Dear design team,

We hire out guides and demonstration machines to trade fairs and museums, and build and repair our own fleet. We now want a full-size walking humanoid robot with its own display stand, 20 a year.

It should be of adult height, 1.55 to 1.95 m. On its stand, arms hanging, it must roll through a door 900 mm wide and 2.1 m high and up a 1 in 12 ramp. The robot may weigh 75 kg, and 120 kg with the stand. The stand must carry it switched off, with its feet down for show or clear of the deck for leg tests.

Our motion software expects 29 driven body axes on 48 V, and two hands with six drives each. We have chosen the hands: 0.55 kg each, with a 20 mm pilot and four M4 threads on a 31.5 mm circle. Each hand must carry 4 kg.

It works in dry halls at up to 30 °C, for an hour's show, and is charged overnight without being opened. It must see ahead even with its head turned. After a stop command, from the robot or by radio, joint power must be off within 2 s, and no arm may drop on a visitor. In rehearsal a tether may catch the robot with 3 g on a single lifting point. There should be no loose cable for a visitor to catch.

We are a small precision machine shop with two fitters. Our mill takes nothing longer than 500 mm, and we can't pay for injection or casting tools. Materials and bought parts should stay below €60,000 a robot.

Regards,
Fleet workshop

# The design

**1. What the joints must hold**

I plan for a 65 kg robot plus 4 kg in each hand, 73 kg in all.

- Hip roll, on one leg: 54.5 kg hangs about 0.196 m inboard of the standing hip, so 54.5 × 9.81 × 0.196 = 105 N m. With full hands and a 1.2 g step I estimate 144 N m.
- Ankle pitch, on the toe's edge: 73 × 9.81 × 0.166 = 119 N m.
- Shoulder, arm level: 4 × 9.81 × 0.642 for the load and 6 × 9.81 × 0.3 for the arm, 43 N m.
- Wrist, hand level: 4 × 9.81 × 0.152 = 6.0 N m, about 6.5 with the hand itself.

**2. Twenty-nine axes from four diameters**

A drive for each kind of axis would fit best, but two fitters would then build and stock 16 designs, and their motors and gears would be bought in lots too small for the €60,000. I use one hollow layout in four diameters: output bearing, reducer, frameless motor, encoders and driver board round a central bore.

| Drive | Axes | Rated / peak, N m |
|---|---|---|
| 100 mm | hip pitch, knee, waist | 105 / 220 |
| 100 mm, longer motor | hip roll | 145 / 220 |
| 88 mm, 110:1 | hip yaw | 50 / 120 |
| 88 mm, 27:1 | ankle cranks | 17 / 48 |
| 88 mm with brake | shoulders | 47 / 110 |
| 76 mm | arm yaw, elbow | 28 / 57 |
| 54 mm | forearm, wrist, neck | 7 / 18 |

Rated torque is motor torque × ratio × efficiency; for hip roll, 2.7 × 80 × 0.70 = 151 N m, called 145.

Strain wave gears suit the arms, where they are light. In the shoulder such a set peaks at 110 N m, half of what I want at hip and knee, and a larger one would outgrow a 100 mm knee. The legs and the waist get stepped-planet sets.

**3. A hip held at both ends**

The hip turns in pitch, then roll, then yaw. If the 90 mm long roll drive hung only from its rear face, the leg's load would bend the drive and its six M4 screws. The hip yoke is therefore a half shell: a ring takes the rear, and two wings take the gear housing with an M6 screw each. The knee drive is also held at both ends.

**4. An ankle worked from the calf**

A 100 mm drive at the ankle could supply 119 N m, but it would put about 1 kg of motor and gear in the foot, before a second drive for roll. Instead two 88 mm drives sit in the calf and work the foot through cranks and rods. Both push together for pitch and against each other for roll.

The cranks are 34 mm long and the rods stand 46 mm ahead of the pitch axis, so peak pitch torque is 2 × 48 × 46/34 = 130 N m. The rated torque is only 46 N m, so the robot can stand on its toes for moments, not for long. Each rod then carries 48/0.034 = 1.4 kN, and about 2.3 kN with the toe fully up, where the crank has turned and its lever is shorter; its ends bear 6.8 kN. The rods are turnbuckles, so a fitter can square the sole.

**5. A wrist with one centre**

Two 54 mm drives stacked across each other would set their axes at least 54 mm apart. The load's lever would grow to 206 mm, and 4 × 9.81 × 0.206 = 8.1 N m exceeds the drive's 7. So only the yaw drive sits at the wrist, in a gimbal. The pitch drive lies 88 mm up the forearm and rocks the gimbal through a parallel link. Both axes cross at one point.

**6. Frames and covers without hard tooling**

Castings would need patterns or dies for 20 sets a year. The limb frames are milled from 7075-T6, one piece for each link but the foot, which has two. The longest, the shin frame, is 446 mm. Dowels carry the torque between drives and frames, and screws clamp them.

The covers are PA12, powder-printed with their screw posts. The visor must be clear and the chest plate is the largest cover, so these two are vacuum-formed over simple tools.

**7. Supply, stop and sight**

A 48 V, 18 Ah battery holds 864 Wh and is charged in place through a socket in the back. At 5 A a full charge takes about 4 h. Slots and two fans cool the torso; a sealed one would suit dry halls no better.

Cutting power at once would drop the robot. On a stop it crouches and lowers its load, and after 1.5 s two separate relays open. Spring brakes then hold the shoulders: 1 N m at the motor, through 100:1, against 43 N m.

One depth camera looks through the visor. A second looks through a slot in the chest, so turning the head doesn't blind the robot.

**8. Cables that twist, not bend**

Loops outside the joints would catch on visitors. Each limb has one chain of 48 V and CAN from driver to driver, through the hollow shafts, in fine-stranded wire; only at the wrist's pitch pivot does it pass outside and bend. It is tied on both sides of each joint, so no twist reaches a plug.

**9. A stand for a limp robot**

A post in front would hide the robot, so the post stands 150 mm behind the hips and a saddle reaches forward to the pelvis. The 45 × 4 mm sliding tube carries 65 × 9.81 × 0.15 = 96 N m, which is 20 MPa; the 12 mm saddle, 58 mm wide at the tube, bears about 60, and S235 yields at 235. Two pins lock it at either of two heights, 40 mm apart; at the upper one the feet hang free.

The deck is 620 mm across and 10 mm thick, on five castors. The common centre of mass is about 0.75 m up. A 1 in 12 ramp moves its line by 63 mm; about 150 mm is available with the castors turned inward. On show a visitor's pull of 100 × 9.81 × 0.15 / 1.5 = 98 N at shoulder height would tip it, so it needs outriggers, fitted once it is through the door; their reach is to be worked out.

**How it is made**

- Limb frames, pelvis halves, torso base: milled 7075-T6, anodised.
- Drive housings, flanges, sleeves: turned aluminium.
- Spine, top and waist plates: laser-cut, dowel holes reamed on the mill.
- Covers: printed PA12, most of them painted.
- Stand: laser-cut plate and sawn tube in S235, welded, powder-coated.
- Bought: hands, motors, reducers, bearings, battery, computers, cameras, rod ends, eye bolts, castors.

**Assembly and service**

1. Build and test each drive on the bench.
2. Weld the post, bolt up the stand, and fix the pelvis to its saddle.
3. Build the legs from the hip down and set the ankle rods.
4. Build the torso, then the head, then the arms outward.
5. Plug each limb's cables and close its covers as it is built; the pelvis covers go on before the head, and the lower front side covers before the arms.
6. Test the stop circuit, then fit the remaining torso covers. Most limb covers are halves drawn together by screws from behind, so a driver board can be reached without dismantling the limb.

**Check against the brief**

- Height: met, 1.75 m.
- Door: met, 1.90 m at the upper setting and at most 690 mm over the castor pedals.
- Ramp: met by calculation.
- Mass: met on estimate, 65 kg and about 100 kg; to be weighed. The missing brakes and outriggers come on top: the robot has 10 kg left for them, and robot and stand together 20.
- Feet down or free: met with level feet, which hang 40 mm clear. A toe pointed fully down reaches 52 mm lower, so that test needs a bent knee.
- Standing safely on show: missed. A pull of 98 N at shoulder height tips the stand until it has its outriggers; before that, a barrier must keep visitors out of reach.
- 29 axes, 48 V, hands and their flange: met.
- Walking: to be tested on the tether. In a 1.2 g step the toe's edge would ask 143 N m of the ankle's 130, so the controller must keep the load within 150 mm of the ankle.
- 4 kg a hand: missed until the lower arm frame is thicker, then to be tested. By calculation the arm's drives hold it; whether its lower frame lasts and the hands' 50 N grip holds a smooth load is open. Margins are thin at the wrist (6.5 of 7 N m), the shoulder (43 of 47), the hip yaw (an estimated 49 of 50) and, in a 1.2 g step, the hip roll (an estimated 144 of 145). The lower arm frame works at an estimated 145 MPa, close to its fatigue limit; to be tested. A break would drop the load, so it must first be thickened, by an amount still to be worked out.
- One-hour show: to be tested; the mean draw must stay below 864 W.
- Overnight charge: met, about 4 h.
- 30 °C halls: to be tested; the leg drivers' transistors may reach about 130 °C, where common FR4 softens. A path for their heat into the housing, or a board for higher heat, must be worked out before release.
- Sight with the head turned: met.
- Power off within 2 s: met by calculation from the button, 1.5 s; the timers' spread is to be tested. By radio it isn't shown: the time until the supervisor misses the signal comes on top, and must be set to fit the 0.5 s left.
- No dropping arm: missed in part. The shoulders hold, but the elbows have no brakes and a raised forearm can sink. So may a loaded hand, as the wrists have none: whether their gears' friction holds 6.5 N m, or they need brakes too, is to be worked out. The legs have none either, so a sudden loss of power needs the tether. At shows, too, the robot must therefore walk on the tether, or behind a barrier set beyond its fall. Elbow and arm yaw need spring brakes for 4 × 9.81 × 0.412 = 16 N m plus the forearm; they lengthen both drives, and with them the upper arm, which has no room to spare. This and their mass eat into the thin margins at shoulder and hip, so both must be worked out again. The model below still lacks these brakes, the thicker lower arm frame, the stand's outriggers, the wrists' sleeves and the leg drivers' heat path or better board; all of them must be in it before its release.
- 3 g on one lifting point: to be tested; by calculation it holds. With full hands 73 × 3 = 219 kg hangs on one eye, pulled about 9° off its axis, and with the heaviest robot allowed (75 + 8) × 3 = 249 kg. An M8 eye for 200 kg would miss both, so the eyes are M10, bought with a rating of 250 kg at 10° off the axis. Of the 249 × 9.81 = 2.44 kN, 0.38 kN pulls sideways, 59 mm above the bottom of the bore in the 17 mm post. That is 22.5 N m; with the pull along the post it makes about 65 MPa, and 7075-T6 yields near 500. The eye's 25 mm collar overhangs the post by 4 mm all round, while a rating off the axis counts on a full seat. If the M10 shank alone bore the side pull, 0.38 kN × 35.5 mm = 13.5 N m would make about 250 MPa in its thread, and 300 with the pull along it; grade 8 steel breaks near 800. The maker must still confirm the rating for this seat before the robot hangs on it.
- No loose cable: missed in one place, a short open loop beside each wrist drive. A soft sleeve must cover each loop; its cut is to be worked out, as it must follow the wrist 45° each way without being pinched. Ring cotters alone hold the stand's locking pins, as a lanyard would be one more cable to catch.
- 20 a year: not shown; the hours that a robot takes on the mill and from two fitters must be added up first.
- 500 mm mill, no hard tooling: met. The tightest piece is the chest plate, about 465 mm long, whose formed sheet must be cut down before it is trimmed on the mill. The stand's deck and post tube are longer, and are tapped and cross-drilled by hand.
- €60,000: not costed; materials and bought parts must be priced before release. Shared drives and printed covers serve it.
- The ankle can't reach full pitch and full roll together; the controller narrows the range.

design.py (build123d, millimetres) builds the pieces and their assembly, and ends with product, the parts list, where each made piece names the folder of its shop programs. Its other words: bodies: what moves as one, the first standing still; joins: how the copies of a body hold; joints: a tree, each at 0 in the pose drawn; loops: pins that close a linkage; couples: gears, screws, belts and cables; order: each copy with the way it comes from, and how far; show: about six seconds of the product at work; yearly: how many are made in a year; spec: the ratings, loads, sizes and flows of such a product; drives: what moves each axis; tools: tool points with their payload; balances: it walks, flies, swims or balances; harnesses: wires and cables with their ends, holds and runs, cut to length; tolerances: datums, sizes and fits that matter, by piece. Part 1 of 5:

FILE: design.py
"""Full-size electric humanoid with 29 body axes and two six-drive hands, on its castered display stand."""

import math
from bisect import bisect
from collections import defaultdict, namedtuple
from functools import cache
from itertools import accumulate

from build123d import *


# ---------------------------------------------------------------- Skeleton (heights above the sole; +x is the robot's left)
DECK = 110  # top of the stand plate above the floor
CROWN, NECK_H, SHOULDER_H, WAIST_H, HIP_H, KNEE_H, ANKLE_H = 1750, 1525, 1372, 1001, 835, 475, 75
SHOULDER_X, HIP_X, LEG_X = 210, 162, 152
HIP_YAW_H = 650
UPPER_ARM, FOREARM = 230, 260
ARM_YAW_S, FOREARM_ROLL_S = 131, 133  # output faces, down the arm from shoulder and elbow
THIGH_DROP, KNEE_RISE, SHIN = HIP_H - HIP_YAW_H, HIP_YAW_H - KNEE_H, KNEE_H - ANKLE_H
ELBOW_RISE, WRIST_RISE = UPPER_ARM - ARM_YAW_S, FOREARM - FOREARM_ROLL_S
ArmPose = namedtuple("ArmPose", "roll yaw elbow twist curl oppose thumb")
POSE = {"left": ArmPose(9, 20, 25, 58, 25, 70, 22), "right": ArmPose(14.5, 19, 25, 52, 9, 44, 14)}

WALL, SEAM = 2.2, 0.6  # covers
PITCH = {2: 0.4, 2.5: 0.45, 3: 0.5, 4: 0.7, 5: 0.8, 6: 1, 8: 1.25, 10: 1.5}
CORE = {2: 1.6, 2.5: 2.05, 3: 2.5, 4: 3.3, 5: 4.2, 6: 5, 8: 6.8, 10: 8.5}
CLEAR = {2: 2.4, 2.5: 2.9, 3: 3.4, 4: 4.5, 5: 5.5, 6: 6.6, 8: 9}
HEAD = {2: 3.8, 2.5: 4.5, 3: 5.5, 4: 7, 5: 8.5, 6: 10, 8: 13}  # ISO 4762
BEARING_FIT, DOWEL_FIT, PRESS, SHRINK_FIT = 0.01, 0.02, 0.03, 0.05  # interference on the diameter
DOWEL_PLAY, SLIP, BOND = 0.03, 0.03, 0.05  # play on the diameter
BUSH_PLAY = 0.1  # as sold; pressing a bush in closes its bore by up to half of this
DOWEL_SIZES = (2.5, 3, 4, 5)
LEAD_IN = 0.4
ADD, CUT, KEEP = Mode.ADD, Mode.SUBTRACT, Mode.INTERSECT
FAR = 2000


# ---------------------------------------------------------------- Features. Across "x" a sketch lies in (y, z), across "y" in (x, z), across "z" in (x, y)
def across(axis, level=0):
    """The sketch plane at a level along an axis, or along a plane's normal."""
    if isinstance(axis, Plane):
        return axis.offset(level)
    return {"x": Plane.YZ.offset(level), "y": Plane.XZ.offset(-level), "z": Plane.XY.offset(level)}[axis]


def polar(radius, angle):
    return radius * math.cos(math.radians(angle)), radius * math.sin(math.radians(angle))


def around(count, circle, start=0):
    return [polar(circle / 2, start + k * 360 / count) for k in range(count)]


def both(*spots):
    """The spots and their mirror images."""
    return [(side * u, *rest) for u, *rest in spots for side in (1, -1)]


def symmetric(*corners):
    """A whole outline from its right half."""
    return outline(*corners, *((-u, *rest) for u, *rest in corners[::-1] if u))


def outline(*corners):
    """A sketch through corners (u, v) or (u, v, corner radius)."""
    with BuildSketch(mode=Mode.PRIVATE) as sketch:
        with BuildLine():
            Polyline(*(c[:2] for c in corners), close=True)
        make_face()
        for u, v, radius in (c for c in corners if len(c) == 3):
            fillet(sketch.vertices().sort_by_distance((u, v, 0))[0], radius)
    return sketch.sketch


def lobes(*circles):
    """A sketch wrapped round circles (u, v, radius), given anticlockwise; radius 0 is a corner."""
    spans = []
    for (u, v, r), (p, q, s) in zip(circles, circles[1:] + circles[:1]):
        out = math.degrees(math.atan2(q - v, p - u) - math.acos((r - s) / math.hypot(p - u, q - v)))
        spans.append((Vector(u, v) + Vector(polar(r, out)), Vector(p, q) + Vector(polar(s, out))))
    with BuildSketch(mode=Mode.PRIVATE) as sketch:
        with BuildLine():
            for (a, b), (c, _) in zip(spans, spans[1:] + spans[:1]):
                Line(a, b)
                if (c - b).length > 0.001:
                    TangentArc(b, c, tangent=b - a)
        make_face()
    return sketch.sketch


def oblong(u0, u1, v0, v1, radius=0):
    corner = (radius,) if radius else ()
    return outline((u0, v0, *corner), (u1, v0, *corner), (u1, v1, *corner), (u0, v1, *corner))


def pad(axis, a, b, sketch, mode=ADD):
    """The sketch extruded from level a to level b."""
    start, end = across(axis, a), across(axis, b)
    extrude(start * sketch, abs(b - a), dir=(end.origin - start.origin).normalized(), mode=mode)


def rounds(axis, a, b, d, spots=((0, 0),), mode=ADD):
    with BuildSketch(mode=Mode.PRIVATE) as sketch:
        with Locations(*(tuple(s[:2]) for s in spots)):
            Circle(d / 2)
    pad(axis, a, b, sketch.sketch, mode)


def holes(axis, a, b, d, spots=((0, 0),)):
    rounds(axis, a, b, d, spots, CUT)


def tapped(axis, a, b, size, spots=((0, 0),)):
    """Blind threads from a to b, drilled three pitches deeper."""
    holes(axis, a, b, size, spots)
    holes(axis, a, b + math.copysign(3 * PITCH[size], b - a), CORE[size], spots)


def reamed(axis, a, b, d, spots=((0, 0),)):
    """Blind fits from a to b, drilled a little deeper."""
    holes(axis, a, b, d, spots)
    holes(axis, a, b + math.copysign(1, b - a), undersize(d), spots)


def undersize(d):
    """The stock drill ahead of a reamer."""
    return round(d - 0.2, 1) if d < 13.2 else math.floor(2 * d - 0.3) / 2


def turned(*corners, about=Plane.XY, mode=ADD):
    """A profile of (diameter, z) or (diameter, z, chamfer), revolved about a plane's normal."""
    spots, points = [Vector(c[0] / 2, c[1]) for c in corners], []
    for k, (spot, corner) in enumerate(zip(spots, corners)):
        ends = (spots[k - 1], spots[(k + 1) % len(spots)])
        points += [spot + (end - spot).normalized() * corner[2] for end in ends] if len(corner) == 3 else [spot]
    section = Plane(about.origin, about.x_dir, -about.y_dir) * outline(*((p.X, p.Y) for p in points))
    revolve(section, Axis(about.origin, about.z_dir), mode=mode)


def make_ring(bore, outside, width):
    with BuildPart() as ring:
        turned((bore, 0), (outside, 0), (outside, width), (bore, width))
    return ring.part


def mirrored(piece):
    with BuildPart() as other:
        add(piece)
        mirror(about=Plane.YZ, mode=Mode.REPLACE)
    return other.part


# ---------------------------------------------------------------- Skins: rows (z, x0, x1, y0, y1, fullness); fullness 2 is an ellipse, 4 nearly square
def hoop(z, x0, x1, y0, y1, fullness):
    a, b = (x1 - x0) / 2, (y1 - y0) / 2
    fine = [Vector(a * math.cos(t) ** (2 / fullness), b * math.sin(t) ** (2 / fullness)) for t in (k * math.pi / 400 for k in range(201))]
    run = [0, *accumulate((q - p).length for p, q in zip(fine, fine[1:]))]
    steps = [(bisect(run, s) - 1, s) for s in (run[-1] * (k + 0.5) / 6 for k in range(6))]
    quarter = [fine[i] + (fine[i + 1] - fine[i]) * ((s - run[i]) / (run[i + 1] - run[i])) for i, s in steps]
    points = [Vector(x0 + a + i * p.X, y0 + b + j * p.Y, z) for i, j in ((-1, 1), (-1, -1), (1, -1), (1, 1)) for p in quarter[:: i * j]]
    return Wire([Edge.make_spline(points, periodic=True, parameters=list(range(len(points) + 1)))])


def even(rows):
    """Rows at even steps, on curves that pass through the given ones and never overshoot them."""
    steps = [math.hypot(b[0] - a[0], max(abs(v - u) for u, v in zip(a[1:5], b[1:5]))) for a, b in zip(rows, rows[1:])]
    rates = [[(v - u) / h for u, v in zip(a, b)] for a, b, h in zip(rows, rows[1:], steps)]
    slopes = [rates[0], *([2 * p * q / (p + q) if p * q > 0 else 0 for p, q in zip(a, b)] for a, b in zip(rates, rates[1:])), rates[-1]]
    out, count = [], min(3 * len(rows), 30)
    for i in range(count):
        s, k = i * sum(steps) / (count - 1), 0
        while k < len(steps) - 1 and s > steps[k]:
            s, k = s - steps[k], k + 1
        t, h = s / steps[k], steps[k]
        weights = ((1 + 2 * t) * (1 - t) ** 2, t * t * (3 - 2 * t), t * (1 - t) ** 2 * h, t * t * (t - 1) * h)
        out.append([sum(w * v for w, v in zip(weights, values)) for values in zip(rows[k], rows[k + 1], slopes[k], slopes[k + 1])])
    return out


@cache
def skin(rows, wall=0.0, shut=(False, False)):
    """A smooth solid up through the rows. With a wall: the room inside it, which runs past each end (bottom, top) that isn't shut."""
    rows = even(rows)
    if wall:
        near = [(rows[max(k - 1, 0)], rows[min(k + 1, len(rows) - 1)]) for k in range(len(rows))]
        inner = []
        for row, (a, b) in zip(rows, near):
            leans = [way * (b[i] - a[i]) / (b[0] - a[0]) for i, way in ((1, 1), (2, -1), (3, 1), (4, -1))]
            sink = wall * math.sin(math.atan(sum(leans) / 4))
            inner.append([row[0] - sink, *(v + way * (wall * math.hypot(1, m) - sink * m) for v, m, way in zip(row[1:5], leans, (1, -1, 1, -1))), row[5]])
        for k, way in ((0, -1), (-1, 1)):
            inner[k][0] = rows[k][0] + way * (-wall if shut[k] else 0.5)
        rows = inner
    return Solid.make_loft([hoop(*row) for row in rows])


def centred(*rows):
    """Rows (z, half width, front, back, fullness) of a skin that is the same left and right."""
    return tuple((z, -half, half, -front, back, fullness) for z, half, front, back, fullness in rows)


HEAD_ROWS = centred((-6, 30, 72, 10, 2.1), (4, 50, 86, 42, 2.1), (30, 68, 95, 68, 2.2), (70, 82, 100, 90, 2.25), (120, 87, 102, 102, 2.25), (158, 83, 97, 100, 2.2),
                    (190, 66, 78, 84, 2.1), (212, 44, 52, 58, 2), (222, 22, 25, 31, 2), (CROWN - NECK_H, 6, 5, 11, 2))  # from the neck's pitch axis
TORSO_ROWS = centred((982, 97, 100, 92, 4.2), (1015, 121, 107, 102, 3.4), (1062, 152, 112, 112, 2.7), (1110, 147, 115, 117, 2.8), (1200, 142, 118, 120, 3), (1290, 142, 119, 120, 3),
                     (1360, 141, 111, 116, 3), (1415, 133, 93, 102, 3.1), (1450, 123, 72, 84, 3.2), (1466, 112, 56, 68, 3.2))  # from the sole
PELVIS_ROWS = centred((-54, 86, 80, 92, 4), (-38, 103, 90, 94, 3.6), (20, 105, 92, 95, 3.4), (80, 105, 90, 92, 3.2), (94, 102, 86, 88, 3), (101, 90, 81, 82, 2.5))  # from the hip axis
THIGH_ROWS = ((-179, -71, 49, -65, 63, 2.7), (-128, -73, 52, -69, 68, 2.8), (-92, -72, 53, -70, 74, 3), (-55, -59, 54, -70, 81, 3.9), (-10, -55, 55, -69, 84, 6),
              (35, -53, 55, -67, 82, 5.4), (52, -47, 49, -64, 77, 4.4), (63, -29, 31, -59, 71, 3.6), (68, -8, 10, -50, 61, 3))  # left, from the hip's roll axis
LOWER_THIGH_ROWS = centred((40, 48, 54, 52, 3.2), (90, 52, 59, 56, 2.9), (165, 58, 63, 61, 2.7))  # from the knee
SHIN_ROWS = centred((-367, 49, 57, 52, 3.8), (-328, 51, 61, 64, 3.8), (-265, 58, 65, 80, 3.2), (-175, 62, 66, 83, 3), (-120, 59, 65, 78, 3.1), (-75, 56, 59, 62, 3.3), (-30, 56, 52, 52, 3.5))  # from the knee
SHOE_ROWS = centred((-69, 52, 168, 84, 3), (-52, 52, 166, 84, 3), (-36, 50, 146, 81, 2.9), (-18, 49, 100, 76, 3), (0, 48, 76, 70, 3.2), (10, 45, 66, 64, 3.2))  # from the ankle
UPPER_ARM_ROWS = centred((-123, 43, 44, 44, 2.2), (-70, 43, 55, 46, 2.7), (-15, 42, 56, 46, 3.4))  # from the shoulder
LOWER_ARM_ROWS = centred((25, 40, 40, 40, 2.5), (65, 42, 42, 42, 2.3), (106, 43, 44, 44, 2.2))  # from the elbow
FOREARM_ROWS = centred((-124, 44, 45, 45, 2.4), (-70, 43, 44, 44, 2.4), (-20, 42, 41, 41, 2.5))  # from the elbow
CUFF_ROWS = centred((-6, 43.5, 42, 42, 3.3), (60, 44.5, 44, 44, 2.8), (100, 45, 45, 45, 2.7), (135, 44.5, 44.5, 44.5, 2.2))  # from the wrist


# ---------------------------------------------------------------- Joint drives: z runs from the output face to the rear face
Bolts = namedtuple("Bolts", "count size circle")
Bearing = namedtuple("Bearing", "code bore outside width grams")
Output = namedtuple("Output", "name bearing flange thick pilot bolts hub dowel seal")
Core = namedtuple("Core", "name bearing tube bore way plug magnet disc gap")
Motor = namedtuple("Motor", "outside stack length gap bore rim torque stator_grams rotor_grams")
Gearing = namedtuple("Gearing", "kind outside width length pitch ratio grams")

LARGE = Output("Large", Bearing("", 40, 65, 10, 160), 60, 8, 35, Bolts(6, 5, 49), Bolts(6, 4, 30), (5, 12), 66)
MEDIUM = Output("Medium", Bearing("", 30, 55, 10, 120), 48, 7, 28, Bolts(6, 4, 40), Bolts(6, 3, 23), (3, 10), 53)
SMALL = Output("Small", Bearing("", 20, 36, 8, 40), 32, 5, 18, Bolts(4, 3, 26), Bolts(4, 2, 15.5), (2.5, 8), 36)
WIDE = Core("Wide", Bearing("6704", 20, 27, 4, 6), 15, 12, 13, 19, 24, 34, 5.5)
NARROW = Core("Narrow", Bearing("6702", 15, 21, 4, 3.4), 10, 7, 9, 14, 20, 28, 4.5)
SHIELD_PLATE, SHIELD_RIM, BOARD_T = 2, 5.4, 1.6
SET_ANGLES, SET_LEVEL, SET_SEAT, SET_TIP, SET_LENGTH = (105, -105), 4.2, 2.2, 0.75, 6  # two cone points clock and hold the end shield
PHASE_ANGLES, PHASE_D = (153, 180, 207), 1.2  # the three motor leads
THERMISTOR_PITCH, THERMISTOR_D = 1.3, 0.4  # the two leads of the winding's thermistor
LEAD_WAY = 3.8  # in the end shield: its metal stays 0.75 or more from the board's lands
DISC_GAP, MAGNET_GAP, MAGNET_T, RUNNING_GAP = 3.1, 1.5, 1.2, 0.4  # code disc and magnet, below the board
TUBE_BUSH = 4  # length
TARGET_STEP = 1  # on the diameter: code disc and magnet each stop on a shoulder
NIP = 0.04  # on both rings of an output bearing
DOWEL_SLOT = 0.5  # longer than wide, in a reducer's ring and boss
RACE_FIT = 0.03  # N7: the large bearing's outer ring stays tight in aluminium that is 40 K warmer
CLAMP_BOLTS, CLAMP_SINK = Bolts(12, 3, 73), 1.7  # at 2 kN each they press the outer ring on its shoulder with 10 kN
CRADLE_PLAY, CRADLE_WALL, CRADLE_SCREW, CRADLE_LEVEL = 0.1, 7, (6, 16), 9  # radial screws draw a gear housing into its frame's cradle
ANCHOR_FLAT, ANCHOR_TIE = 0.8, 3.2  # the flat in a driver board's middle hole; the cable tie's height over the board
BRAKE_D, BRAKE_BOLTS, BRAKE_LEADS = 56, Bolts(3, 2.5, 46), ((25, 2), (25, -2))


class Drive:
    """One size of hollow joint drive, with the stations of its stack."""

    def __init__(self, name, outside, output, core, motor, gearing, ties, mount, rated, peak, speed, socket=24, brake=0, family=None, gear_set=None, case=None, board=None, cradle=()):
        self.name, self.family, self.gear_set, self.outside = name, family or name, gear_set or name, outside
        self.case, self.board, self.cradle, self.clamped = case or self.family, board or self.family, cradle, self.family == "Leg"
        self.output, self.core, self.motor, self.gearing, self.ties, self.mount = output, core, motor, gearing, ties, mount
        self.rated, self.peak, self.speed, self.brake = rated, peak, speed, brake
        self.radius = outside / 2
        self.z_bearing = output.thick + 0.5
        self.z_gearing = self.z_bearing + output.bearing.width
        self.z_wall = self.z_gearing + gearing.length
        self.z_ring = self.z_wall - gearing.width
        self.z_winding = self.z_wall + 6
        self.z_stack = self.z_winding + (motor.length - motor.stack) / 2
        self.z_shield = self.z_winding + motor.length + 1 + brake
        self.z_board = self.z_shield + SHIELD_PLATE + core.gap
        self.length = self.z_board + 2
        self.z_balls = (self.z_wall + 1.5, self.z_shield + 1 - core.bearing.width)
        self.seat = motor.outside + 1
        self.lead_circle = motor.outside - 5
        self.tie_length = max(n for n in (20, 25, 30, 35) if n <= self.z_wall + 3.5 - ties.size)
        self.z_tie = self.z_wall + 4.5 - self.tie_length
        self.board_screws, thermistor_angle = (around(3, self.lead_circle), 133) if outside > 60 else (around(2, self.lead_circle, 45), 124)
        self.phases = [polar(self.lead_circle / 2, angle) for angle in PHASE_ANGLES]
        x, y = self.thermistor = polar(self.lead_circle / 2, thermistor_angle)
        self.thermistor_leads = [(x + u, y + v) for u, v in around(2, THERMISTOR_PITCH, thermistor_angle + 90)]
        self.socket = socket  # the inlet stands at +y, the outlet at -y
        self.mount_dowel = (4, 10) if output is LARGE else output.dowel  # dowels locate the housing on its frame and the next link on the flange, and carry the torque
        self.mount_dowels = [polar(mount.circle / 2, side * 270 / mount.count) for side in (1, -1)]
        self.link_dowels = [polar(output.bolts.circle / 2, angle) for angle in ((120, 240) if output.bolts.count == 6 else (180,))]
        self.ring_dowel, self.ring_dowels = (ties.size, 16), around(2, ties.circle, 90) * (output is LARGE)  # through the reducer's ring into both housings


def spots(bolts, start=None):
    return around(bolts.count, bolts.circle, 180 / bolts.count if start is None else start)


# Made to order by their suppliers: the 85 x 18 and 40 x 10 stacks, the planetary sets, the bores and hole patterns of all reducers, the seals, and the output bearings' widths to 0/-0.02.
# Rated torque is at most the motor's, times the ratio, times the efficiency; the driver limits the peak to what gear and frames bear.
# A stepped-planet set, at 99.25% a mesh, gives 0.87 at 27 to 1, 0.70 at 80 and 0.61 at 110; a strain wave set 0.56 to 0.63.
# On one leg the hip roll holds 105 N m, 120 with 4 kg in each hand and 144 in a step of 1.2 g; so loaded, with the knee bent 60 degrees, the knee holds 80 and the hip yaw 49.
# With 4 kg in a level hand a wrist drive holds 6.5 N m; its gear bears a mean of 7.7.
MOTOR_70, STEPPED = Motor(70, 10, 20, 51, 40, 2, 0.75, 193, 72), "stepped-planet planetary reducer"
LEG = Drive("Leg", 100, LARGE, WIDE, Motor(85, 18, 29, 63, 51, 2.2, 1.9, 420, 155), Gearing(STEPPED, 96, 7, 18, 70, 80, 420), Bolts(6, 4, 88), Bolts(6, 4, 93), 105, 220, 360, cradle=(15, -15))
HIP = Drive("Hip roll", 100, LARGE, WIDE, Motor(85, 26, 37, 63, 51, 2.2, 2.7, 570, 220), LEG.gearing, LEG.ties, LEG.mount, 145, 220, 270, family="Leg", case="Hip roll", cradle=(75, -75))
ANKLE = Drive("Ankle", 88, LARGE, WIDE, MOTOR_70, Gearing(STEPPED, 85, 7, 17, 62, 27, 340), Bolts(6, 3, 78), Bolts(6, 4, 80), 17, 48, 840, family="Limb")
HIP_YAW = Drive("Ankle", 88, LARGE, WIDE, MOTOR_70, ANKLE.gearing._replace(ratio=110), ANKLE.ties, ANKLE.mount, 50, 120, 290, family="Limb", gear_set="Hip yaw")
SHOULDER, SHOULDER_ROLL = (Drive("Shoulder", 88, LARGE, WIDE, MOTOR_70, Gearing("strain wave reducer, short cup set 25", 85, 7, 17, 63.5, 100, 240), ANKLE.ties, ANKLE.mount, 47, 110, 210, brake=10, family="Limb", board=board)
                           for board in ("Limb", "Shoulder roll"))
ELBOW = Drive("Elbow", 76, MEDIUM, WIDE, Motor(60, 10, 19, 43, 33, 1.8, 0.5, 140, 54), Gearing("strain wave reducer, short cup set 20", 70, 6, 14, 50.8, 100, 130), Bolts(6, 3, 64), Bolts(6, 4, 68.5), 28, 57, 240, socket=20.5)
WRIST = Drive("Wrist", 54, SMALL, NARROW, Motor(40, 10, 16, 25.5, 17, 1.5, 0.125, 70, 27), Gearing("strain wave reducer, short cup set 14", 50, 4.5, 11, 35.6, 100, 60), Bolts(4, 2.5, 45), Bolts(4, 3, 47.5), 7, 18, 300, socket=12)
HUB_T = 3.2  # the reducer's output boss
SPACER_SKIRT, SPACER_LIP = 2, 2.1  # beside and behind the output bearing


def gear_room(d):
    return math.floor(d.ties.circle - CLEAR[d.ties.size] - 2)


def dowel_seats(level, inward, size, where, between=0, fit=-DOWEL_FIT):
    """For dowels that reach equally far into two pieces."""
    reamed("z", level, level + inward * ((size[1] - between) / 2 + 0.5), size[0] + fit, where)


def dowel_slots(thick, d, where):
    """They point at the axis: their sides carry the torque, and the dowels' distance from each other is free."""
    with BuildSketch(mode=Mode.PRIVATE) as sketch:
        for x, y in where:
            with Locations((x, y)):
                SlotCenterToCenter(DOWEL_SLOT, d + DOWEL_PLAY, math.degrees(math.atan2(y, x)))
    pad("z", 0, thick, sketch.sketch, CUT)


@cache
def make_gear_housing(d):
    out, ring, end = d.output, d.gearing.outside + SLIP, d.z_ring + d.gearing.width / 2 - 0.1
    race, floor = out.bearing.outside - (RACE_FIT if out is LARGE else BEARING_FIT), d.z_gearing - SPACER_SKIRT - (0 if d.clamped else 0.3)
    with BuildPart() as housing:
        turned((out.seal, 1, LEAD_IN), (d.outside, 1, 0.5), (d.outside, end, 0.3), (ring, end, 0.3), (ring, d.z_ring), (gear_room(d), d.z_ring), (gear_room(d), floor),
               (race, floor, LEAD_IN), (race, d.z_bearing), (out.flange + 1, d.z_bearing), (out.flange + 1, 4), (out.seal, 4))
        holes("z", 0, d.z_ring, CLEAR[d.ties.size], spots(d.ties, 0))
        holes("z", 0, d.z_tie, HEAD[d.ties.size] + 0.5, spots(d.ties, 0))
        if out is LARGE:
            tapped("z", 1, 10, d.mount.size, spots(d.mount))
            dowel_seats(1, 1, d.mount_dowel, d.mount_dowels)
            dowel_seats(d.z_ring, -1, d.ring_dowel, d.ring_dowels, d.gearing.width)
        if d.clamped:
            tapped("z", floor, floor - 6.5, CLAMP_BOLTS.size, spots(CLAMP_BOLTS, 0))
        for angle in d.cradle:
            tapped(radial(angle, CRADLE_LEVEL), d.radius, d.radius + CRADLE_WALL - CRADLE_SCREW[1] - 1.5, CRADLE_SCREW[0])
    return housing.part


@cache
def make_clamp_ring(d):
    """Screwed to the gear housing; its lip meets the outer ring of the output bearing before its rim meets the floor."""
    nose, room, floor, top = d.output.bearing.outside, gear_room(d) - 0.1, d.z_gearing - SPACER_SKIRT, d.z_gearing + SPACER_LIP
    with BuildPart() as ring:
        turned((nose - 4, d.z_gearing - NIP), (nose + 0.3, d.z_gearing - NIP), (nose + 0.3, floor), (room, floor, 0.3), (room, top), (nose - 4, top))
        holes("z", floor, top, CLEAR[CLAMP_BOLTS.size], spots(CLAMP_BOLTS, 0))
        holes("z", top - CLAMP_SINK, top, 6, spots(CLAMP_BOLTS, 0))
    return ring.part


@cache
def make_bearing_spacer(d):
    """The reducer's fixed ring presses it against the outer ring of the output bearing; its web springs by the nip."""
    nose, room, face = d.output.bearing.outside, gear_room(d) - 0.1, d.z_gearing - NIP
    with BuildPart() as spacer:
        turned((nose - 4, face), (nose + 0.3, face), (nose + 0.3, d.z_gearing - SPACER_SKIRT), (room, d.z_gearing - SPACER_SKIRT, 0.3), (room, d.z_ring),
               (room - 3, d.z_ring), (room - 3, d.z_gearing + SPACER_LIP), (nose - 4, d.z_gearing + SPACER_LIP))
    return spacer.part


@cache
def make_output_flange(d):
    """Its hub ends short of the bearing's inner ring, so that the reducer's boss clamps the ring."""
    out, tube, hub = d.output, d.core.tube, d.output.bearing.bore + BEARING_FIT
    with BuildPart() as flange:
        turned((out.pilot - 5, -2.5), (out.pilot - SLIP, -2.5, LEAD_IN), (out.pilot - SLIP, 0), (out.flange, 0, LEAD_IN), (out.flange, out.thick, LEAD_IN), (out.bearing.bore + 3, out.thick),
               (out.bearing.bore + 3, d.z_bearing), (hub, d.z_bearing), (hub, d.z_gearing - NIP, LEAD_IN), (tube - PRESS, d.z_gearing - NIP, 0.3),
               (tube - PRESS, out.thick + 1), (d.core.bore, out.thick + 1), (d.core.bore, out.thick - 1), (d.core.way + 2, 1.5))  # the bore flares for the cable
        holes("z", 0, out.thick, out.bolts.size, spots(out.bolts))
        holes("z", 0, out.thick, out.dowel[0] - DOWEL_FIT, d.link_dowels)
        tapped("z", d.z_gearing, d.z_gearing - hub_screw(d) + HUB_T - 1.2, out.hub.size, spots(out.hub, 0))
        reamed("z", d.z_gearing, d.z_gearing + HUB_T - out.dowel[1] - 0.5, out.dowel[0] - DOWEL_FIT, hub_dowels(out))
    return flange.part


def hub_dowels(out):
    """The hub screws' friction carries about half the peak torque; these carry the rest."""
    return spots(out.hub)[::2]


def hub_screw(d):
    return 2 * d.output.hub.size + 2


def tube_length(d):
    return d.z_board - 1 - d.output.thick - 1


@cache
def make_cable_tube(d):
    """Pressed into the flange; its rear end runs in a bush in the rotor sleeve and carries the output encoder's magnet."""
    outside, land, end = d.core.tube, d.core.tube - TARGET_STEP, tube_length(d)
    shoulder = end + 1 - MAGNET_GAP - MAGNET_T
    with BuildPart() as tube:
        turned((d.core.bore, 0), (outside, 0, 0.3), (outside, shoulder, 0.1), (land, shoulder), (land, end, 0.3), (d.core.bore, end, 0.3))
    return tube.part


def radial(angle, level):
    return Plane((0, 0, level), (0, 0, 1), (*polar(1, angle), 0))


@cache
def make_motor_housing(d):
    motor, ball, ring, start = d.motor, d.core.bearing.outside + SLIP, d.gearing.outside + SLIP, d.z_wall - d.gearing.width / 2 + 0.1
    winding, stator = motor.outside - 2 * motor.rim + 1.4, motor.outside + BOND
    with BuildPart() as housing:
        turned((ring, start, 0.3), (d.outside, start, 0.3), (d.outside, d.length, LEAD_IN), (d.seat, d.length, LEAD_IN), (d.seat, d.z_shield), (stator, d.z_shield), (stator, d.z_stack),
               (winding, d.z_stack), (winding, d.z_wall + 5), (ball, d.z_wall + 5, 0.3), (ball, d.z_balls[0]), (round(ball) - 2, d.z_balls[0]), (round(ball) - 2, d.z_wall + 0.5),
               (d.gearing.pitch + 2, d.z_wall + 0.5), (d.gearing.pitch + 2, d.z_wall), (ring, d.z_wall))
        tapped("z", d.z_wall, d.z_wall + 5.6, d.ties.size, spots(d.ties, 0))
        tapped("z", d.length, d.length - 2 * d.mount.size - 1, d.mount.size, spots(d.mount))
        dowel_seats(d.length, -1, d.mount_dowel, d.mount_dowels)
        if d.ring_dowels:
            dowel_seats(d.z_wall, 1, d.ring_dowel, d.ring_dowels, d.gearing.width, DOWEL_PLAY)
        for angle in SET_ANGLES:
            holes(radial(angle, d.z_shield + SET_LEVEL), 0, d.outside, 3)
    return housing.part


@cache
def make_rotor_sleeve(d):
    core, motor, journal = d.core, d.motor, d.core.bearing.bore + BEARING_FIT
    seat, front, rear, end = motor.bore - SLIP, d.z_balls[0] + core.bearing.width, d.z_balls[1], d.z_board - DISC_GAP
    neck, start, stop = min(core.bearing.bore + 1.5, motor.bore - 1), d.z_stack - 0.5, d.z_stack + max(motor.stack - 6, 10)
    land, shoulder = core.bearing.bore - TARGET_STEP, d.z_shield + SHIELD_PLATE + RUNNING_GAP
    with BuildPart() as sleeve:
        turned((core.tube + 1, d.z_ring + 0.5), (core.plug + SHRINK_FIT, d.z_ring + 0.5, 0.3), (core.plug + SHRINK_FIT, d.z_wall), (journal, d.z_wall), (journal, front), (neck, front), (neck, start - 1.5),
               (motor.bore + 3, start - 1.5), (motor.bore + 3, start), (seat, start), (seat, stop, 0.2), (neck, stop), (neck, rear), (journal, rear), (journal, shoulder, 0.15), (land, shoulder), (land, end, 0.3),
               (core.tube + 2, end, 0.3), (core.tube + 2, end - TUBE_BUSH), (core.tube + 1, end - TUBE_BUSH))
    return sleeve.part


@cache
def make_end_shield(d):
    """Carries the driver board and the rear rotor bearing, which finds its own depth as it is bonded; z = 0 is its seat in the motor housing."""
    ball, top, rim = d.core.bearing, SHIELD_PLATE + d.core.gap, d.lead_circle - SHIELD_RIM
    with BuildPart() as shield:
        turned((ball.outside + SLIP, 1 - ball.width, 0.3), (ball.outside + 4, 1 - ball.width), (ball.outside + 4, 0), (d.seat - SLIP, 0, 0.2), (d.seat - SLIP, top), (rim, top),
               (rim, SHIELD_PLATE), (ball.outside - 2, SHIELD_PLATE), (ball.outside - 2, 1.2), (ball.outside + SLIP, 1.2))
        holes("z", 0, top, 2, d.board_screws)
        holes("z", 0, top, LEAD_WAY, [*d.phases, d.thermistor])
        for angle in SET_ANGLES:
            holes(radial(angle, SET_LEVEL), 0, d.seat, SET_SEAT)
        if d.family == "Limb":
            holes("z", 0, SHIELD_PLATE, CLEAR[BRAKE_BOLTS.size], spots(BRAKE_BOLTS))
            holes("z", 0, SHIELD_PLATE, 2.4, BRAKE_LEADS)
    return shield.part


def keyed_hole(core, play=0):
    with BuildSketch(mode=Mode.PRIVATE) as sketch:
        Circle((core.way - play) / 2)
        add(oblong(-10, 10, (core.way - play) / 2 - ANCHOR_FLAT, 10), mode=CUT)
    return sketch.sketch


def anchor_face(core):
    return core.way / 2 - 3.5


@cache
def make_cable_anchor(core):
    """Lines the driver board's middle hole, and the cable is tied to its finger: the flat takes the twist, the rim the pull. z = 0 is the board's top."""
    rim, face, neck = core.way + 1.6, anchor_face(core), ANCHOR_TIE + 1.7
    with BuildPart() as anchor:
        pad("z", 0.2 - BOARD_T, 0, keyed_hole(core, 0.2))
        rounds("z", 0, 1.5, rim)
        turned((0, -BOARD_T), (core.way - 2.2, -BOARD_T), (core.way - 2.2, 0.8), (core.way - 0.8, 1.5), (0, 1.5), mode=CUT)
        pad("z", 0.2 - BOARD_T, 1.5, oblong(-2.4, 2.4, face + 1, core.way / 2 - 0.1 - ANCHOR_FLAT))
        pad("x", -1.5, 1.5, outline((face + 1, 0), (face + 3.4, 0), (face + 3.4, neck), (face + 4.3, neck), (face + 4.3, neck + 1.2), (face, neck + 1.2, 1), (face, 1.5)))
    return anchor.part


@cache
def make_driver_board(d):
    with BuildPart() as board:
        rounds("z", 0, BOARD_T, d.motor.outside)
        pad("z", 0, BOARD_T, keyed_hole(d.core), CUT)
        holes("z", 0, BOARD_T, 2.2, d.board_screws)
        holes("z", 0, BOARD_T, PHASE_D + 0.2, d.phases)
        holes("z", 0, BOARD_T, THERMISTOR_D + 0.2, d.thermistor_leads)
        if d.family == "Limb":
            holes("z", 0, BOARD_T, 1, BRAKE_LEADS)
    return board.part


@cache
def make_stator(m):
    """z = 0 is the end of the front winding; the leads of the phases and the thermistor reach the driver board."""
    motor, tall = m.motor, (m.motor.length - m.motor.stack) / 2
    inner, outer = motor.gap + 2.6, motor.outside - 2 * motor.rim
    with BuildPart() as stator:
        turned((inner, 0, 1), (outer, 0, 1), (outer, tall), (motor.outside, tall), (motor.outside, tall + motor.stack), (outer, tall + motor.stack), (outer, motor.length), (inner, motor.length, 1),
               (inner, tall + motor.stack), (motor.gap, tall + motor.stack), (motor.gap, tall), (inner, tall))
        for d, where in ((PHASE_D, m.phases), (THERMISTOR_D, m.thermistor_leads)):
            rounds("z", motor.length - 1, m.z_board + BOARD_T + 0.3 - m.z_winding, d, where)
    return stator.part


@cache
def make_rotor(d):
    return make_ring(d.motor.bore, d.motor.gap - 1, d.motor.stack + 1)


@cache
def make_reducer_ring(d):
    """Circular spline or fixed ring gear; the teeth aren't drawn."""
    with BuildPart() as ring:
        add(make_ring(d.gearing.pitch + 0.2, d.gearing.outside, d.gearing.width))
        holes("z", 0, d.gearing.width, CLEAR[d.ties.size], spots(d.ties, 0))
        if d.ring_dowels:
            dowel_slots(d.gearing.width, d.ring_dowel[0], d.ring_dowels)
    return ring.part


PLANETS = 5


def planet(d):
    """As large as the heads of the hub screws allow: the smaller the sun, the less the set loses."""
    return (d.gearing.pitch - d.output.hub.circle - HEAD[d.output.hub.size] - 1) / 2


@cache
def make_reducer_output(d):
    """Flexspline, or output ring gear with the stepped planets."""
    gear, boss, bore = d.gearing, d.output.bearing.bore + 4, d.core.tube + 0.2
    strain_wave = "strain wave" in gear.kind
    outer, inner, end, floor = (gear.pitch - 0.2, gear.pitch - 1.6, gear.length, HUB_T) if strain_wave else (gear.pitch + 5, gear.pitch - 1, gear.length - gear.width - 0.5, HUB_T + 1)
    with BuildPart() as cup:
        turned((bore, 0), (boss, 0), (boss, 2.5), (outer, 2.5), (outer, end), (inner, end), (inner, floor), (bore, floor))
        if not strain_wave:
            holes("z", HUB_T, floor, boss - 5)
            rounds("z", floor, gear.length - 0.3, planet(d), around(PLANETS, gear.pitch - planet(d) - 0.2))
        holes("z", 0, HUB_T, CLEAR[d.output.hub.size], spots(d.output.hub, 0))
        dowels = hub_dowels(d.output)
        if len(dowels) == 2:  # three slots centre the boss; of two, one is a round hole
            holes("z", 0, HUB_T, d.output.dowel[0] + DOWEL_PLAY, [dowels.pop()])
        dowel_slots(HUB_T, d.output.dowel[0], dowels)
    return cup.part


@cache
def make_reducer_input(d):
    """Wave generator or sun."""
    outside = d.gearing.pitch - (2 if "strain wave" in d.gearing.kind else 2 * planet(d) + 0.6)
    return make_ring(d.core.plug, outside, d.gearing.width - 0.5)


@cache
def make_inner_ring(b):
    return make_ring(b.bore, (b.bore + b.outside) / 2 - 0.05, b.width)


@cache
def make_outer_ring(b):
    return make_ring((b.bore + b.outside) / 2 + 0.05, b.outside, b.width)


@cache
def make_seal(out):
    lip, rim = out.flange - 0.4, out.seal + 0.2  # as moulded, before flange and housing squeeze them
    with BuildPart() as seal:
        turned((out.flange + 1, 0), (rim, 0), (rim, 3), (out.seal - 1.6, 3), (out.seal - 1.6, 1), (out.flange + 1.8, 1), (out.flange + 1, 2.6), (lip, 2.6), (lip, 2))
    return seal.part


@cache
def make_code_disc(core):
    """The motor's encoder is optical, so the output encoder's magnet is the only one under the board."""
    return make_ring(core.bearing.bore - TARGET_STEP + SLIP, core.disc, core.gap - DISC_GAP - RUNNING_GAP)


@cache
def make_output_encoder_ring(core):
    return make_ring(core.tube - TARGET_STEP + SLIP, core.magnet, MAGNET_T)


@cache
def make_brake_field(d):
    """Coil, springs and armature; z = 0 lies on the end shield."""
    with BuildPart() as brake:
        turned((33, 0), (BRAKE_D, 0), (BRAKE_D, -10), (33, -10), (33, -8.8), (52, -8.8), (52, -7), (33, -7))
        holes("z", 0, -5, BRAKE_BOLTS.size, spots(BRAKE_BOLTS))
        rounds("z", 0, SHIELD_PLATE + d.core.gap + BOARD_T + 0.3, 0.8, BRAKE_LEADS)
    return brake.part


def brake_square(play=0):
    half = 12.5 + play / 2
    return oblong(-half, half, -half, half, 5)


@cache
def make_brake_hub(d):
    """Pressed on the rotor sleeve, up to the shoulder of the magnets' seat."""
    bore, shoulder = d.core.bearing.bore + 1.5 - PRESS, d.z_stack + d.motor.stack - d.z_shield
    with BuildPart() as hub:
        turned((bore, shoulder, LEAD_IN), (32, shoulder), (32, -6), (24, -4), (bore, -4))
        pad("z", shoulder, 0, brake_square(), KEEP)
    return hub.part


@cache
def make_brake_disc(d):
    """It floats along the hub's square and finds its own running gap."""
    with BuildPart() as disc:
        rounds("z", -7.1, -8.7, 51)
        pad("z", 0, -10, brake_square(0.1), CUT)
    return disc.part


# ---------------------------------------------------------------- Standard screws: class 12.9, button heads 10.9; all that go into metal get thread locker
@cache
def make_screw(standard, size, length):
    head, high = {"ISO4762": (HEAD.get(size), size), "ISO7380": (1.9 * size if size < 6 else 1.75 * size, 0.55 * size), "TAPPING": (5.5, 2.4)}[standard]
    with BuildPart() as screw:
        turned((0, -length), (size, -length), (size, 0), (head, 0), (head, high) if standard == "ISO4762" else (head, high, 0.55 * high), (0, high))
        with BuildSketch(Plane.XY.offset(high)):
            if standard == "TAPPING":
                Rectangle(3, 0.7)
                Rectangle(0.7, 3)
            else:
                keys = {2: 1.5, 2.5: 2, 3: 2.5, 4: 3, 5: 4, 6: 5, 8: 6} if standard == "ISO4762" else {3: 2, 4: 2.5, 5: 3, 6: 4, 8: 5}
                RegularPolygon(keys[size] / 2, 6, major_radius=False)
        extrude(amount=-0.55 * high, mode=CUT)
    return screw.part


def make_set_screw():
    """z = 0 is its cone point."""
    with BuildPart() as screw:
        turned((0, 0), (SET_TIP, 0), (3, (3 - SET_TIP) / 2), (3, SET_LENGTH), (0, SET_LENGTH))
        with BuildSketch(Plane.XY.offset(SET_LENGTH)):
            RegularPolygon(0.75, 6, major_radius=False)
        extrude(amount=-2, mode=CUT)
    return screw.part


# ---------------------------------------------------------------- Where the drives sit in their links
X, Y, Z = Vector(1, 0, 0), Vector(0, 1, 0), Vector(0, 0, 1)
SIDEWAYS = Rot(0, 0, -90)


def seat(origin, rearward, cable):
    """A drive's output face. Its x is the way that the cable takes, between two screws."""
    return Plane(origin, cable, rearward)


Yoke = namedtuple("Yoke", "driver carried plate front")
HIP_YOKE, SHOULDER_YOKE, NECK_YOKE = Yoke(LEG, HIP, 8, 41), Yoke(SHOULDER, SHOULDER, 8, 40), Yoke(WRIST, WRIST, 6, 28)
Hanger = namedtuple("Hanger", "yoke carried cheek ring drop aside half rim skirt")
THIGH, UPPER = Hanger(HIP_YOKE, HIP_YAW, 16, 12, THIGH_DROP, LEG_X - HIP_X, 28, 51, 20), Hanger(SHOULDER_YOKE, ELBOW, 10, 10, ARM_YAW_S, 0, 17, 40, 12)
Knuckle = namedtuple("Knuckle", "driver carried rise face ring web half window rib")
KNEE, CUBIT = Knuckle(HIP_YAW, LEG, KNEE_RISE, 42, 12, 30, 27, 22, 105), Knuckle(ELBOW, ELBOW, ELBOW_RISE, 35, 10, 23, 14, 15, 62)
DISC, CHEEK, CABLE_WAY, CABLE_FLOOR, BLEND = 10, 10, 9, 3, 8.5
TIE_HOLE, TIE_SPAN, TIE_AT = CLEAR[3], 9, (33, 7.5)  # beside the cable way, just outside a large output flange
GRIP = {5: 5, 4: 4, 3: 3.5}  # under the heads of the output screws


def reach(yoke):
    return yoke.carried.radius + 2 + yoke.plate


def cradle_depth(yoke):
    return reach(yoke) - math.sqrt((reach(yoke) - yoke.plate) ** 2 - (yoke.driver.output.flange / 2 + 2) ** 2)


def yoke_root(yoke):
    return seat((-reach(yoke), 0, 0), -X, Y)


def yoke_seat(yoke):
    return seat((0, -yoke.front, 0), Y, -X)


def hanger_root(link):
    return seat((0, -link.yoke.front, 0), Y, -Z)


def hanger_seat(link, side=1):
    return seat((side * link.aside, 0, -link.drop), Z, -Y)


def top_root(rise):
    return seat((0, 0, rise), Z, X)


def side_seat(face, height=0, cable=Z):
    return seat((-face, 0, height), X, cable)


def output_face(d, root, thick, sunk=True):
    """Pilot bore, dowel holes and screw holes for a drive's output flange."""
    bolts = d.output.bolts
    holes(root, 0, -thick, d.output.pilot)
    turned((0, 0), (d.output.pilot + 2 * LEAD_IN, 0), (d.output.pilot, -LEAD_IN), (0, -LEAD_IN), about=root, mode=CUT)
    holes(root, 0, -thick, CLEAR[bolts.size], spots(bolts))
    holes(root, 0, -thick, d.output.dowel[0] + DOWEL_PLAY, d.link_dowels)
    if sunk:
        holes(root, -GRIP[bolts.size], -thick, HEAD[bolts.size] + 0.6, spots(bolts))


def mount_holes(d, place, a, b):
    holes(place, a, b, CLEAR[d.mount.size], spots(d.mount))
    holes(place, a, b, d.mount_dowel[0] + DOWEL_PLAY, d.mount_dowels)


def rear_face(d, place, thick, cap=False):
    """Dowel and screw holes for a drive's rear face, and an opening that its driver board comes out through."""
    holes(place, d.length, d.length + thick, d.motor.outside + 0.6)
    mount_holes(d, place, d.length, d.length + thick)
    if cap:
        holes(place, d.length, d.length + thick, 3, rear_cap_screws(d))


def rear_cap_screws(d):
    return [polar(d.mount.circle / 2, side * (120 if d.mount.count == 6 else 90)) for side in (1, -1)]


def front_cap_screws(d):
    return [polar(d.output.bolts.circle / 2, angle) for angle in ((60, 180, 300) if d.output.bolts.count == 6 else (90, 270))]


def cable_way(axis, a, b, start, end, upright=False):
    half = CABLE_WAY / 2
    pad(axis, a, b, oblong(-half, half, start, end, 3.5) if upright else oblong(start, end, -half, half, 3.5), CUT)


def necked(radius, half, end, blend=BLEND):
    """A round head on a straight neck that runs up or down to its end."""
    way = math.copysign(1, end)
    level = way * math.sqrt((radius + blend + 0.1) ** 2 - (half + blend) ** 2)
    return lobes((0, 0, radius), (way * (half + blend), level, -blend), (way * half, end, 0), (-way * half, end, 0), (-way * (half + blend), level, -blend))


# ---------------------------------------------------------------- Limb frames, milled from billet
def yoke_holes(yoke):
    outer, back = -reach(yoke), yoke.carried.length - yoke.front
    output_face(yoke.driver, yoke_root(yoke), -outer)
    rear_face(yoke.carried, yoke_seat(yoke), yoke.plate, cap=yoke is SHOULDER_YOKE)
    cable_way("x", outer, outer + yoke.plate + (3 if yoke is HIP_YOKE else 0.5), 0, back + yoke.plate + 10)
    cable_way("y", back + CABLE_FLOOR, back + yoke.plate, outer - 10, 0)
    if yoke is not NECK_YOKE:
        holes(yoke_root(yoke), 0, outer, TIE_HOLE, [TIE_AT])


@cache
def make_yoke(yoke):
    """From one drive's output to the rear of the next, which lies across it."""
    d, half, outer = yoke.carried, yoke.driver.output.flange / 2 + 2, -reach(yoke)
    inner, back = outer + yoke.plate, d.length - yoke.front
    end = back + yoke.plate
    with BuildPart() as frame:
        pad("x", outer, 0, lobes((0, 0, half), (end, -half, 0), (end, half, 0)))
        holes("y", -FAR, back, -2 * inner)
        pad("y", back, end, lobes((0, 0, d.radius), (inner, half, 0), (inner, -half, 0)))
        yoke_holes(yoke)
    return frame.part


def cradle_flat(d, aside):
    """A point of the flat under a cradle screw's head: (toward the cradle's middle, across)."""
    return tuple(Vector(d.radius + CRADLE_WALL, aside).rotate(Axis.Z, d.cradle[0]))[:2]


def cradle_holes(d, place):
    for angle in d.cradle:
        holes(Plane(place.location * radial(angle, CRADLE_LEVEL).location), 0, d.radius + CRADLE_WALL, CLEAR[CRADLE_SCREW[0]])


def make_hip_yoke():
    """A half shell: the roll drive is screwed to its ring at the rear and clamped between its two wings at the front."""
    d, outer, front, back = HIP, -reach(HIP_YOKE), 1 - HIP_YOKE.front, HIP.length - HIP_YOKE.front
    wing = [(outer, LARGE.flange / 2 + 2), *((-u, v) for u, v in (cradle_flat(d, -12), cradle_flat(d, 7))), polar(d.radius - 5, 98)]
    with BuildPart() as frame:
        pad("y", front, back + HIP_YOKE.plate, outline(*wing, *((x, -z) for x, z in wing[::-1])))
        holes("y", front, back, d.outside + CRADLE_PLAY)
        x, z = wing[2]
        pad("y", back, back + HIP_YOKE.plate, lobes((0, 0, d.radius), (x, z, 0), (wing[1][0], wing[1][1], 0), (wing[1][0], -wing[1][1], 0), (x, -z, 0)))
        yoke_holes(HIP_YOKE)
        holes(yoke_root(HIP_YOKE), -GRIP[5], outer, HEAD[5] + 0.6, [TIE_AT])  # room for the tie under the drive
        cradle_holes(d, yoke_seat(HIP_YOKE))
    return frame.part


THIGH_FIXINGS = ((-19, -76), (10, -76))
SLEEVE_FLAT, SLEEVE_SCREWS = 39, both((7, ELBOW.length - ARM_YAW_S + 4))


@cache
def make_hanger(link, side=1):
    """Thigh or upper arm: from the roll drive's output down to a cup that takes the rear of the yaw drive."""
    driver, d, root, aside = link.yoke.carried, link.carried, hanger_root(link), side * link.aside
    inner, outer, level = -link.yoke.front, -link.yoke.front - link.cheek, d.length - link.drop
    cup, mouth, top = d.outside + 0.1, d.length - link.skirt, level + link.ring
    flat = ((0, 0, link.rim), (12, SLEEVE_FLAT, 0), (-12, SLEEVE_FLAT, 0)) * (link is UPPER)
    plan = lobes(*flat, (aside, 0, link.rim), (-link.half, outer, 0), (link.half, outer, 0))
    left, right = ((way * (link.half + BLEND), top + BLEND, -BLEND) for way in (-1, 1))
    with BuildPart() as frame:
        pad("y", inner, outer, lobes((0, 0, 32), left, (-100, top, 0), (0, level, 0), (100, top, 0), right))  # the cheek blends into the cup
        pad("z", top, top + BLEND, plan, KEEP)
        pad("y", inner, outer, lobes((0, 0, 32), left, (-link.half, top, 0), (link.half, top, 0), right))
        pad("z", level - link.skirt, top, plan)
        turned((0, d.length), (cup, d.length), (cup, mouth + LEAD_IN), (cup + 2 * LEAD_IN, mouth), (0, mouth), about=hanger_seat(link, side), mode=CUT)
        output_face(driver, root, link.cheek)
        rear_face(d, hanger_seat(link, side), link.ring)
        cable_way(root, -CABLE_FLOOR, -link.cheek, 0, driver.radius + 2)
        cable_way(root, 0, -link.cheek, driver.radius - 8, min(driver.radius + 28, -level - link.ring - 1))
        if link is THIGH:
            holes("y", inner, outer, CLEAR[3], [(side * x, z) for x, z in THIGH_FIXINGS])
        else:
            holes(root, 0, -link.cheek, 3, front_cap_screws(driver))
            holes(root, 0, -link.cheek, TIE_HOLE, [TIE_AT])
            holes("y", SLEEVE_FLAT, 20, 3, SLEEVE_SCREWS)
    return frame.part


RIB, BRACE, RIB_SCREWS = 3, 6, (-16, 14)  # half thickness of the rib that carries the covers, in the arm and in the leg
STRUT = 16  # along the knee's axis
CUBIT_BLEND = 6.5  # where the web runs into the ring behind the elbow drive


def knuckle_side(link, over, blend=0):
    """The flange, the web, which ends over the carried drive, and the ring behind that drive."""
    d, back = link.carried, link.carried.length - link.face
    outer, corner = back + CABLE_FLOOR, (back, over, blend) if blend else (back, over)
    pad("x", link.web, back + link.ring, necked(d.radius, link.half, link.rise))
    pad("y", -60, 60, outline((back, -60), (back + link.ring, -60), (back + link.ring, d.radius + 1), (outer, d.radius + 15, 20), (outer, link.rise), (link.web, link.rise), (link.web, over), corner), KEEP)
    pad("z", link.rise - DISC, link.rise, SIDEWAYS * necked(link.driver.output.flange / 2 + 2, link.half, outer))

def knuckle_holes(link):
    back, under = link.carried.length - link.face, link.rise - DISC
    output_face(link.driver, top_root(link.rise), DISC, sunk=False)
    rear_face(link.carried, side_seat(link.face), link.ring, cap=True)
    cable_way("x", back + CABLE_FLOOR, back + link.ring, 0, link.rise, upright=True)
    cable_way("x", link.web - 5, back + CABLE_FLOOR, under - 1 - link.window, under - 1, upright=True)
    holes("y", -BRACE, BRACE, CLEAR[3], [(x, link.rib) for x in RIB_SCREWS])


def make_lower_arm_frame():
    """From the yaw drive's output down to the rear of the elbow drive."""
    web, rib = CUBIT.web, CUBIT.rib
    with BuildPart() as frame:
        knuckle_side(CUBIT, ELBOW.radius + 0.5 + CUBIT_BLEND, CUBIT_BLEND)
        pad("y", -RIB, RIB, outline((web + 1, rib - 16), (web + 1, rib + 16), (web, rib + 16), (web, rib + 6, 8.5), (-23, rib + 6, 5), (-23, rib - 6, 5), (web, rib - 6, 8.5), (web, rib - 16)))
        knuckle_holes(CUBIT)
    return frame.part


def make_lower_thigh_frame():
    """A portal over the knee drive: the web holds its rear face, and a strut with a saddle its gear housing."""
    front, under, web, rib = 1 - KNEE.face, KNEE.rise - DISC, KNEE.web, KNEE.rib
    inner, (high, wide) = front + STRUT, cradle_flat(LEG, 7)
    root = high + (wide - BRACE) * math.tan(math.radians(LEG.cradle[0]))
    with BuildPart() as frame:
        knuckle_side(KNEE, 42)
        pad("x", front, inner, symmetric((0.8 * wide, 0.8 * high), (wide, high), (BRACE, root, 3.2), (BRACE, KNEE.rise)))
        pad("z", under, KNEE.rise, lobes((0, 0, LARGE.flange / 2 + 2), (front, BRACE, 0), (front, -BRACE, 0)))
        pad("y", -BRACE, BRACE, oblong(inner, web, rib - 16, under))
        pad("y", -BRACE, BRACE, oblong(inner, web, 0, rib - 6, BLEND), CUT)
        pad("y", -KNEE.half, KNEE.half, oblong(web - 4.2, web, under - 4.2, under))
        pad("y", -KNEE.half, KNEE.half, outline((inner, rib + 6, BLEND), (web, rib + 6, BLEND), (web, under, 4.2), (inner, under, 6.5)), CUT)
        holes("x", front, LEG.length - KNEE.face, LEG.outside + CRADLE_PLAY)
        knuckle_holes(KNEE)
        cradle_holes(LEG, side_seat(KNEE.face))
    return frame.part


CALF_DRIVES, SPAR_FRONT, SPAR_BACK, SPAR_HALF = (-155, -247), -26, -20, 50
SHIN_CHEEK, SHIN_FLOOR, SPAR_TOP, CHEEK_END = 16, 10, -57, -84  # the cheek, what is left of it under the cable, and where it has run into the spar
SHIN_FIXINGS, GUARD_FIXINGS = ((-36, -201), (0, -305)), both((22, -92))
CRANK, CRANK_T, ROD_FOOT_Z = 34, 16, -13
BALL_D, EYE_REACH, EYE_THREAD = 14, 28, 13
STUD, STUD_REACH, STUD_COLLAR = 8, 9, 2.5  # the ball's own stud: thread, and its collar's face from the ball's centre
ROD_Y = SPAR_BACK - 1 - CRANK_T - STUD_REACH
ROD_D, ROD_THREAD, ROD_SHOULDER, JAM_NUT = 10, 18, 35, 3.2  # the shoulder from the ball's centre
ROD_FLATS = (8, 12)  # across and along, for a spanner
PIVOT, BUSH, CROSS_HALF, CROSS_LONG, FORK_HALF, FOOT_TOP = 12, 14, 12.5, 25, 22, -59


def calf_seat(k):
    return seat((0, SPAR_BACK - 1, CALF_DRIVES[k]), Y, Z * (1 - 2 * k))


def make_shin_frame():
    root, (upper, lower) = side_seat(KNEE.face, cable=-Z), CALF_DRIVES
    inner, outer = -KNEE.face, -KNEE.face - SHIN_CHEEK
    edge = ((SPAR_HALF, -275, 40), (FORK_HALF, -325, 30), (FORK_HALF, -SHIN - 20))
    with BuildPart() as frame:
        pad("y", -40, 40, outline((outer, 40), (inner, 40), (inner, SPAR_TOP, 6.5), (SPAR_HALF, SPAR_TOP), *edge, *((-x, *rest) for x, *rest in edge[::-1]), (-SPAR_HALF, CHEEK_END, 30), (outer, SPAR_TOP + 3, 30)))
        with BuildPart(mode=KEEP):
            pad("x", -60, 60, outline((14, 0), (SPAR_FRONT, 0), (SPAR_FRONT, -316, 10), (-14, -340, 20), (-14, -SHIN - 14, 13.9), (14, -SHIN - 14, 13.9)))
            pad("x", -60, 60, lobes((0, 0, 32), (SPAR_FRONT, -50, 0), (14, -50, 0)))
        pad("y", SPAR_BACK, 14, lobes((0, upper, 45), (0, lower, 45), (0, -305, 9), (0, lower, 45), (36, -76, 9), (-26, -76, 9)), CUT)
        pad("y", -20, 20, oblong(-CROSS_HALF - 1.1, CROSS_HALF + 1.1, -SHIN - 30, -SHIN + 37, 6.5), CUT)
        output_face(LEG, root, SHIN_CHEEK)
        holes(root, 0, -SHIN_CHEEK, 3, front_cap_screws(LEG))
        cable_way(root, -SHIN_FLOOR, -SHIN_CHEEK, 0, 80)
        cable_way(root, 12, -SHIN_CHEEK, 68, 92)
        for k in (0, 1):
            holes(calf_seat(k), 1, -10, 63)
            mount_holes(ANKLE, calf_seat(k), 1, -10)
        holes("y", SPAR_FRONT, SPAR_BACK, CLEAR[3], [*SHIN_FIXINGS, *GUARD_FIXINGS])
        holes("x", -30, 30, PIVOT - PRESS, [(0, -SHIN)])
    return frame.part


def make_ankle_crank():
    with BuildPart() as crank:
        rounds("z", 0, -CRANK_T, 61)
        pad("z", -7.5, -CRANK_T, lobes((0, 0, 30.5), (CRANK, 0, 8)))
        output_face(ANKLE, Plane.XY, CRANK_T)
        holes("z", -7.5, -CRANK_T, STUD, [(CRANK, 0)])
    return crank.part


def rod_length(k):
    return CALF_DRIVES[k] + SHIN - ROD_FOOT_Z - 2 * ROD_SHOULDER


def make_ankle_rod(k):
    """A turnbuckle: M6 right-hand at the top and left-hand at the foot, so one turn changes the link by 2."""
    end, (flats, long) = rod_length(k), ROD_FLATS
    with BuildPart() as rod:
        turned((0, -ROD_THREAD), (6, -ROD_THREAD, 0.7), (6, -2), (4.6, -2), (4.6, 0), (ROD_D, 0), (ROD_D, end), (4.6, end), (4.6, end + 2), (6, end + 2), (6, end + ROD_THREAD, 0.7), (0, end + ROD_THREAD))
        for side in (1, -1):
            pad("x", side * flats / 2, side * ROD_D, oblong(-ROD_D, ROD_D, (end - long) / 2, (end + long) / 2), CUT)
    return rod.part
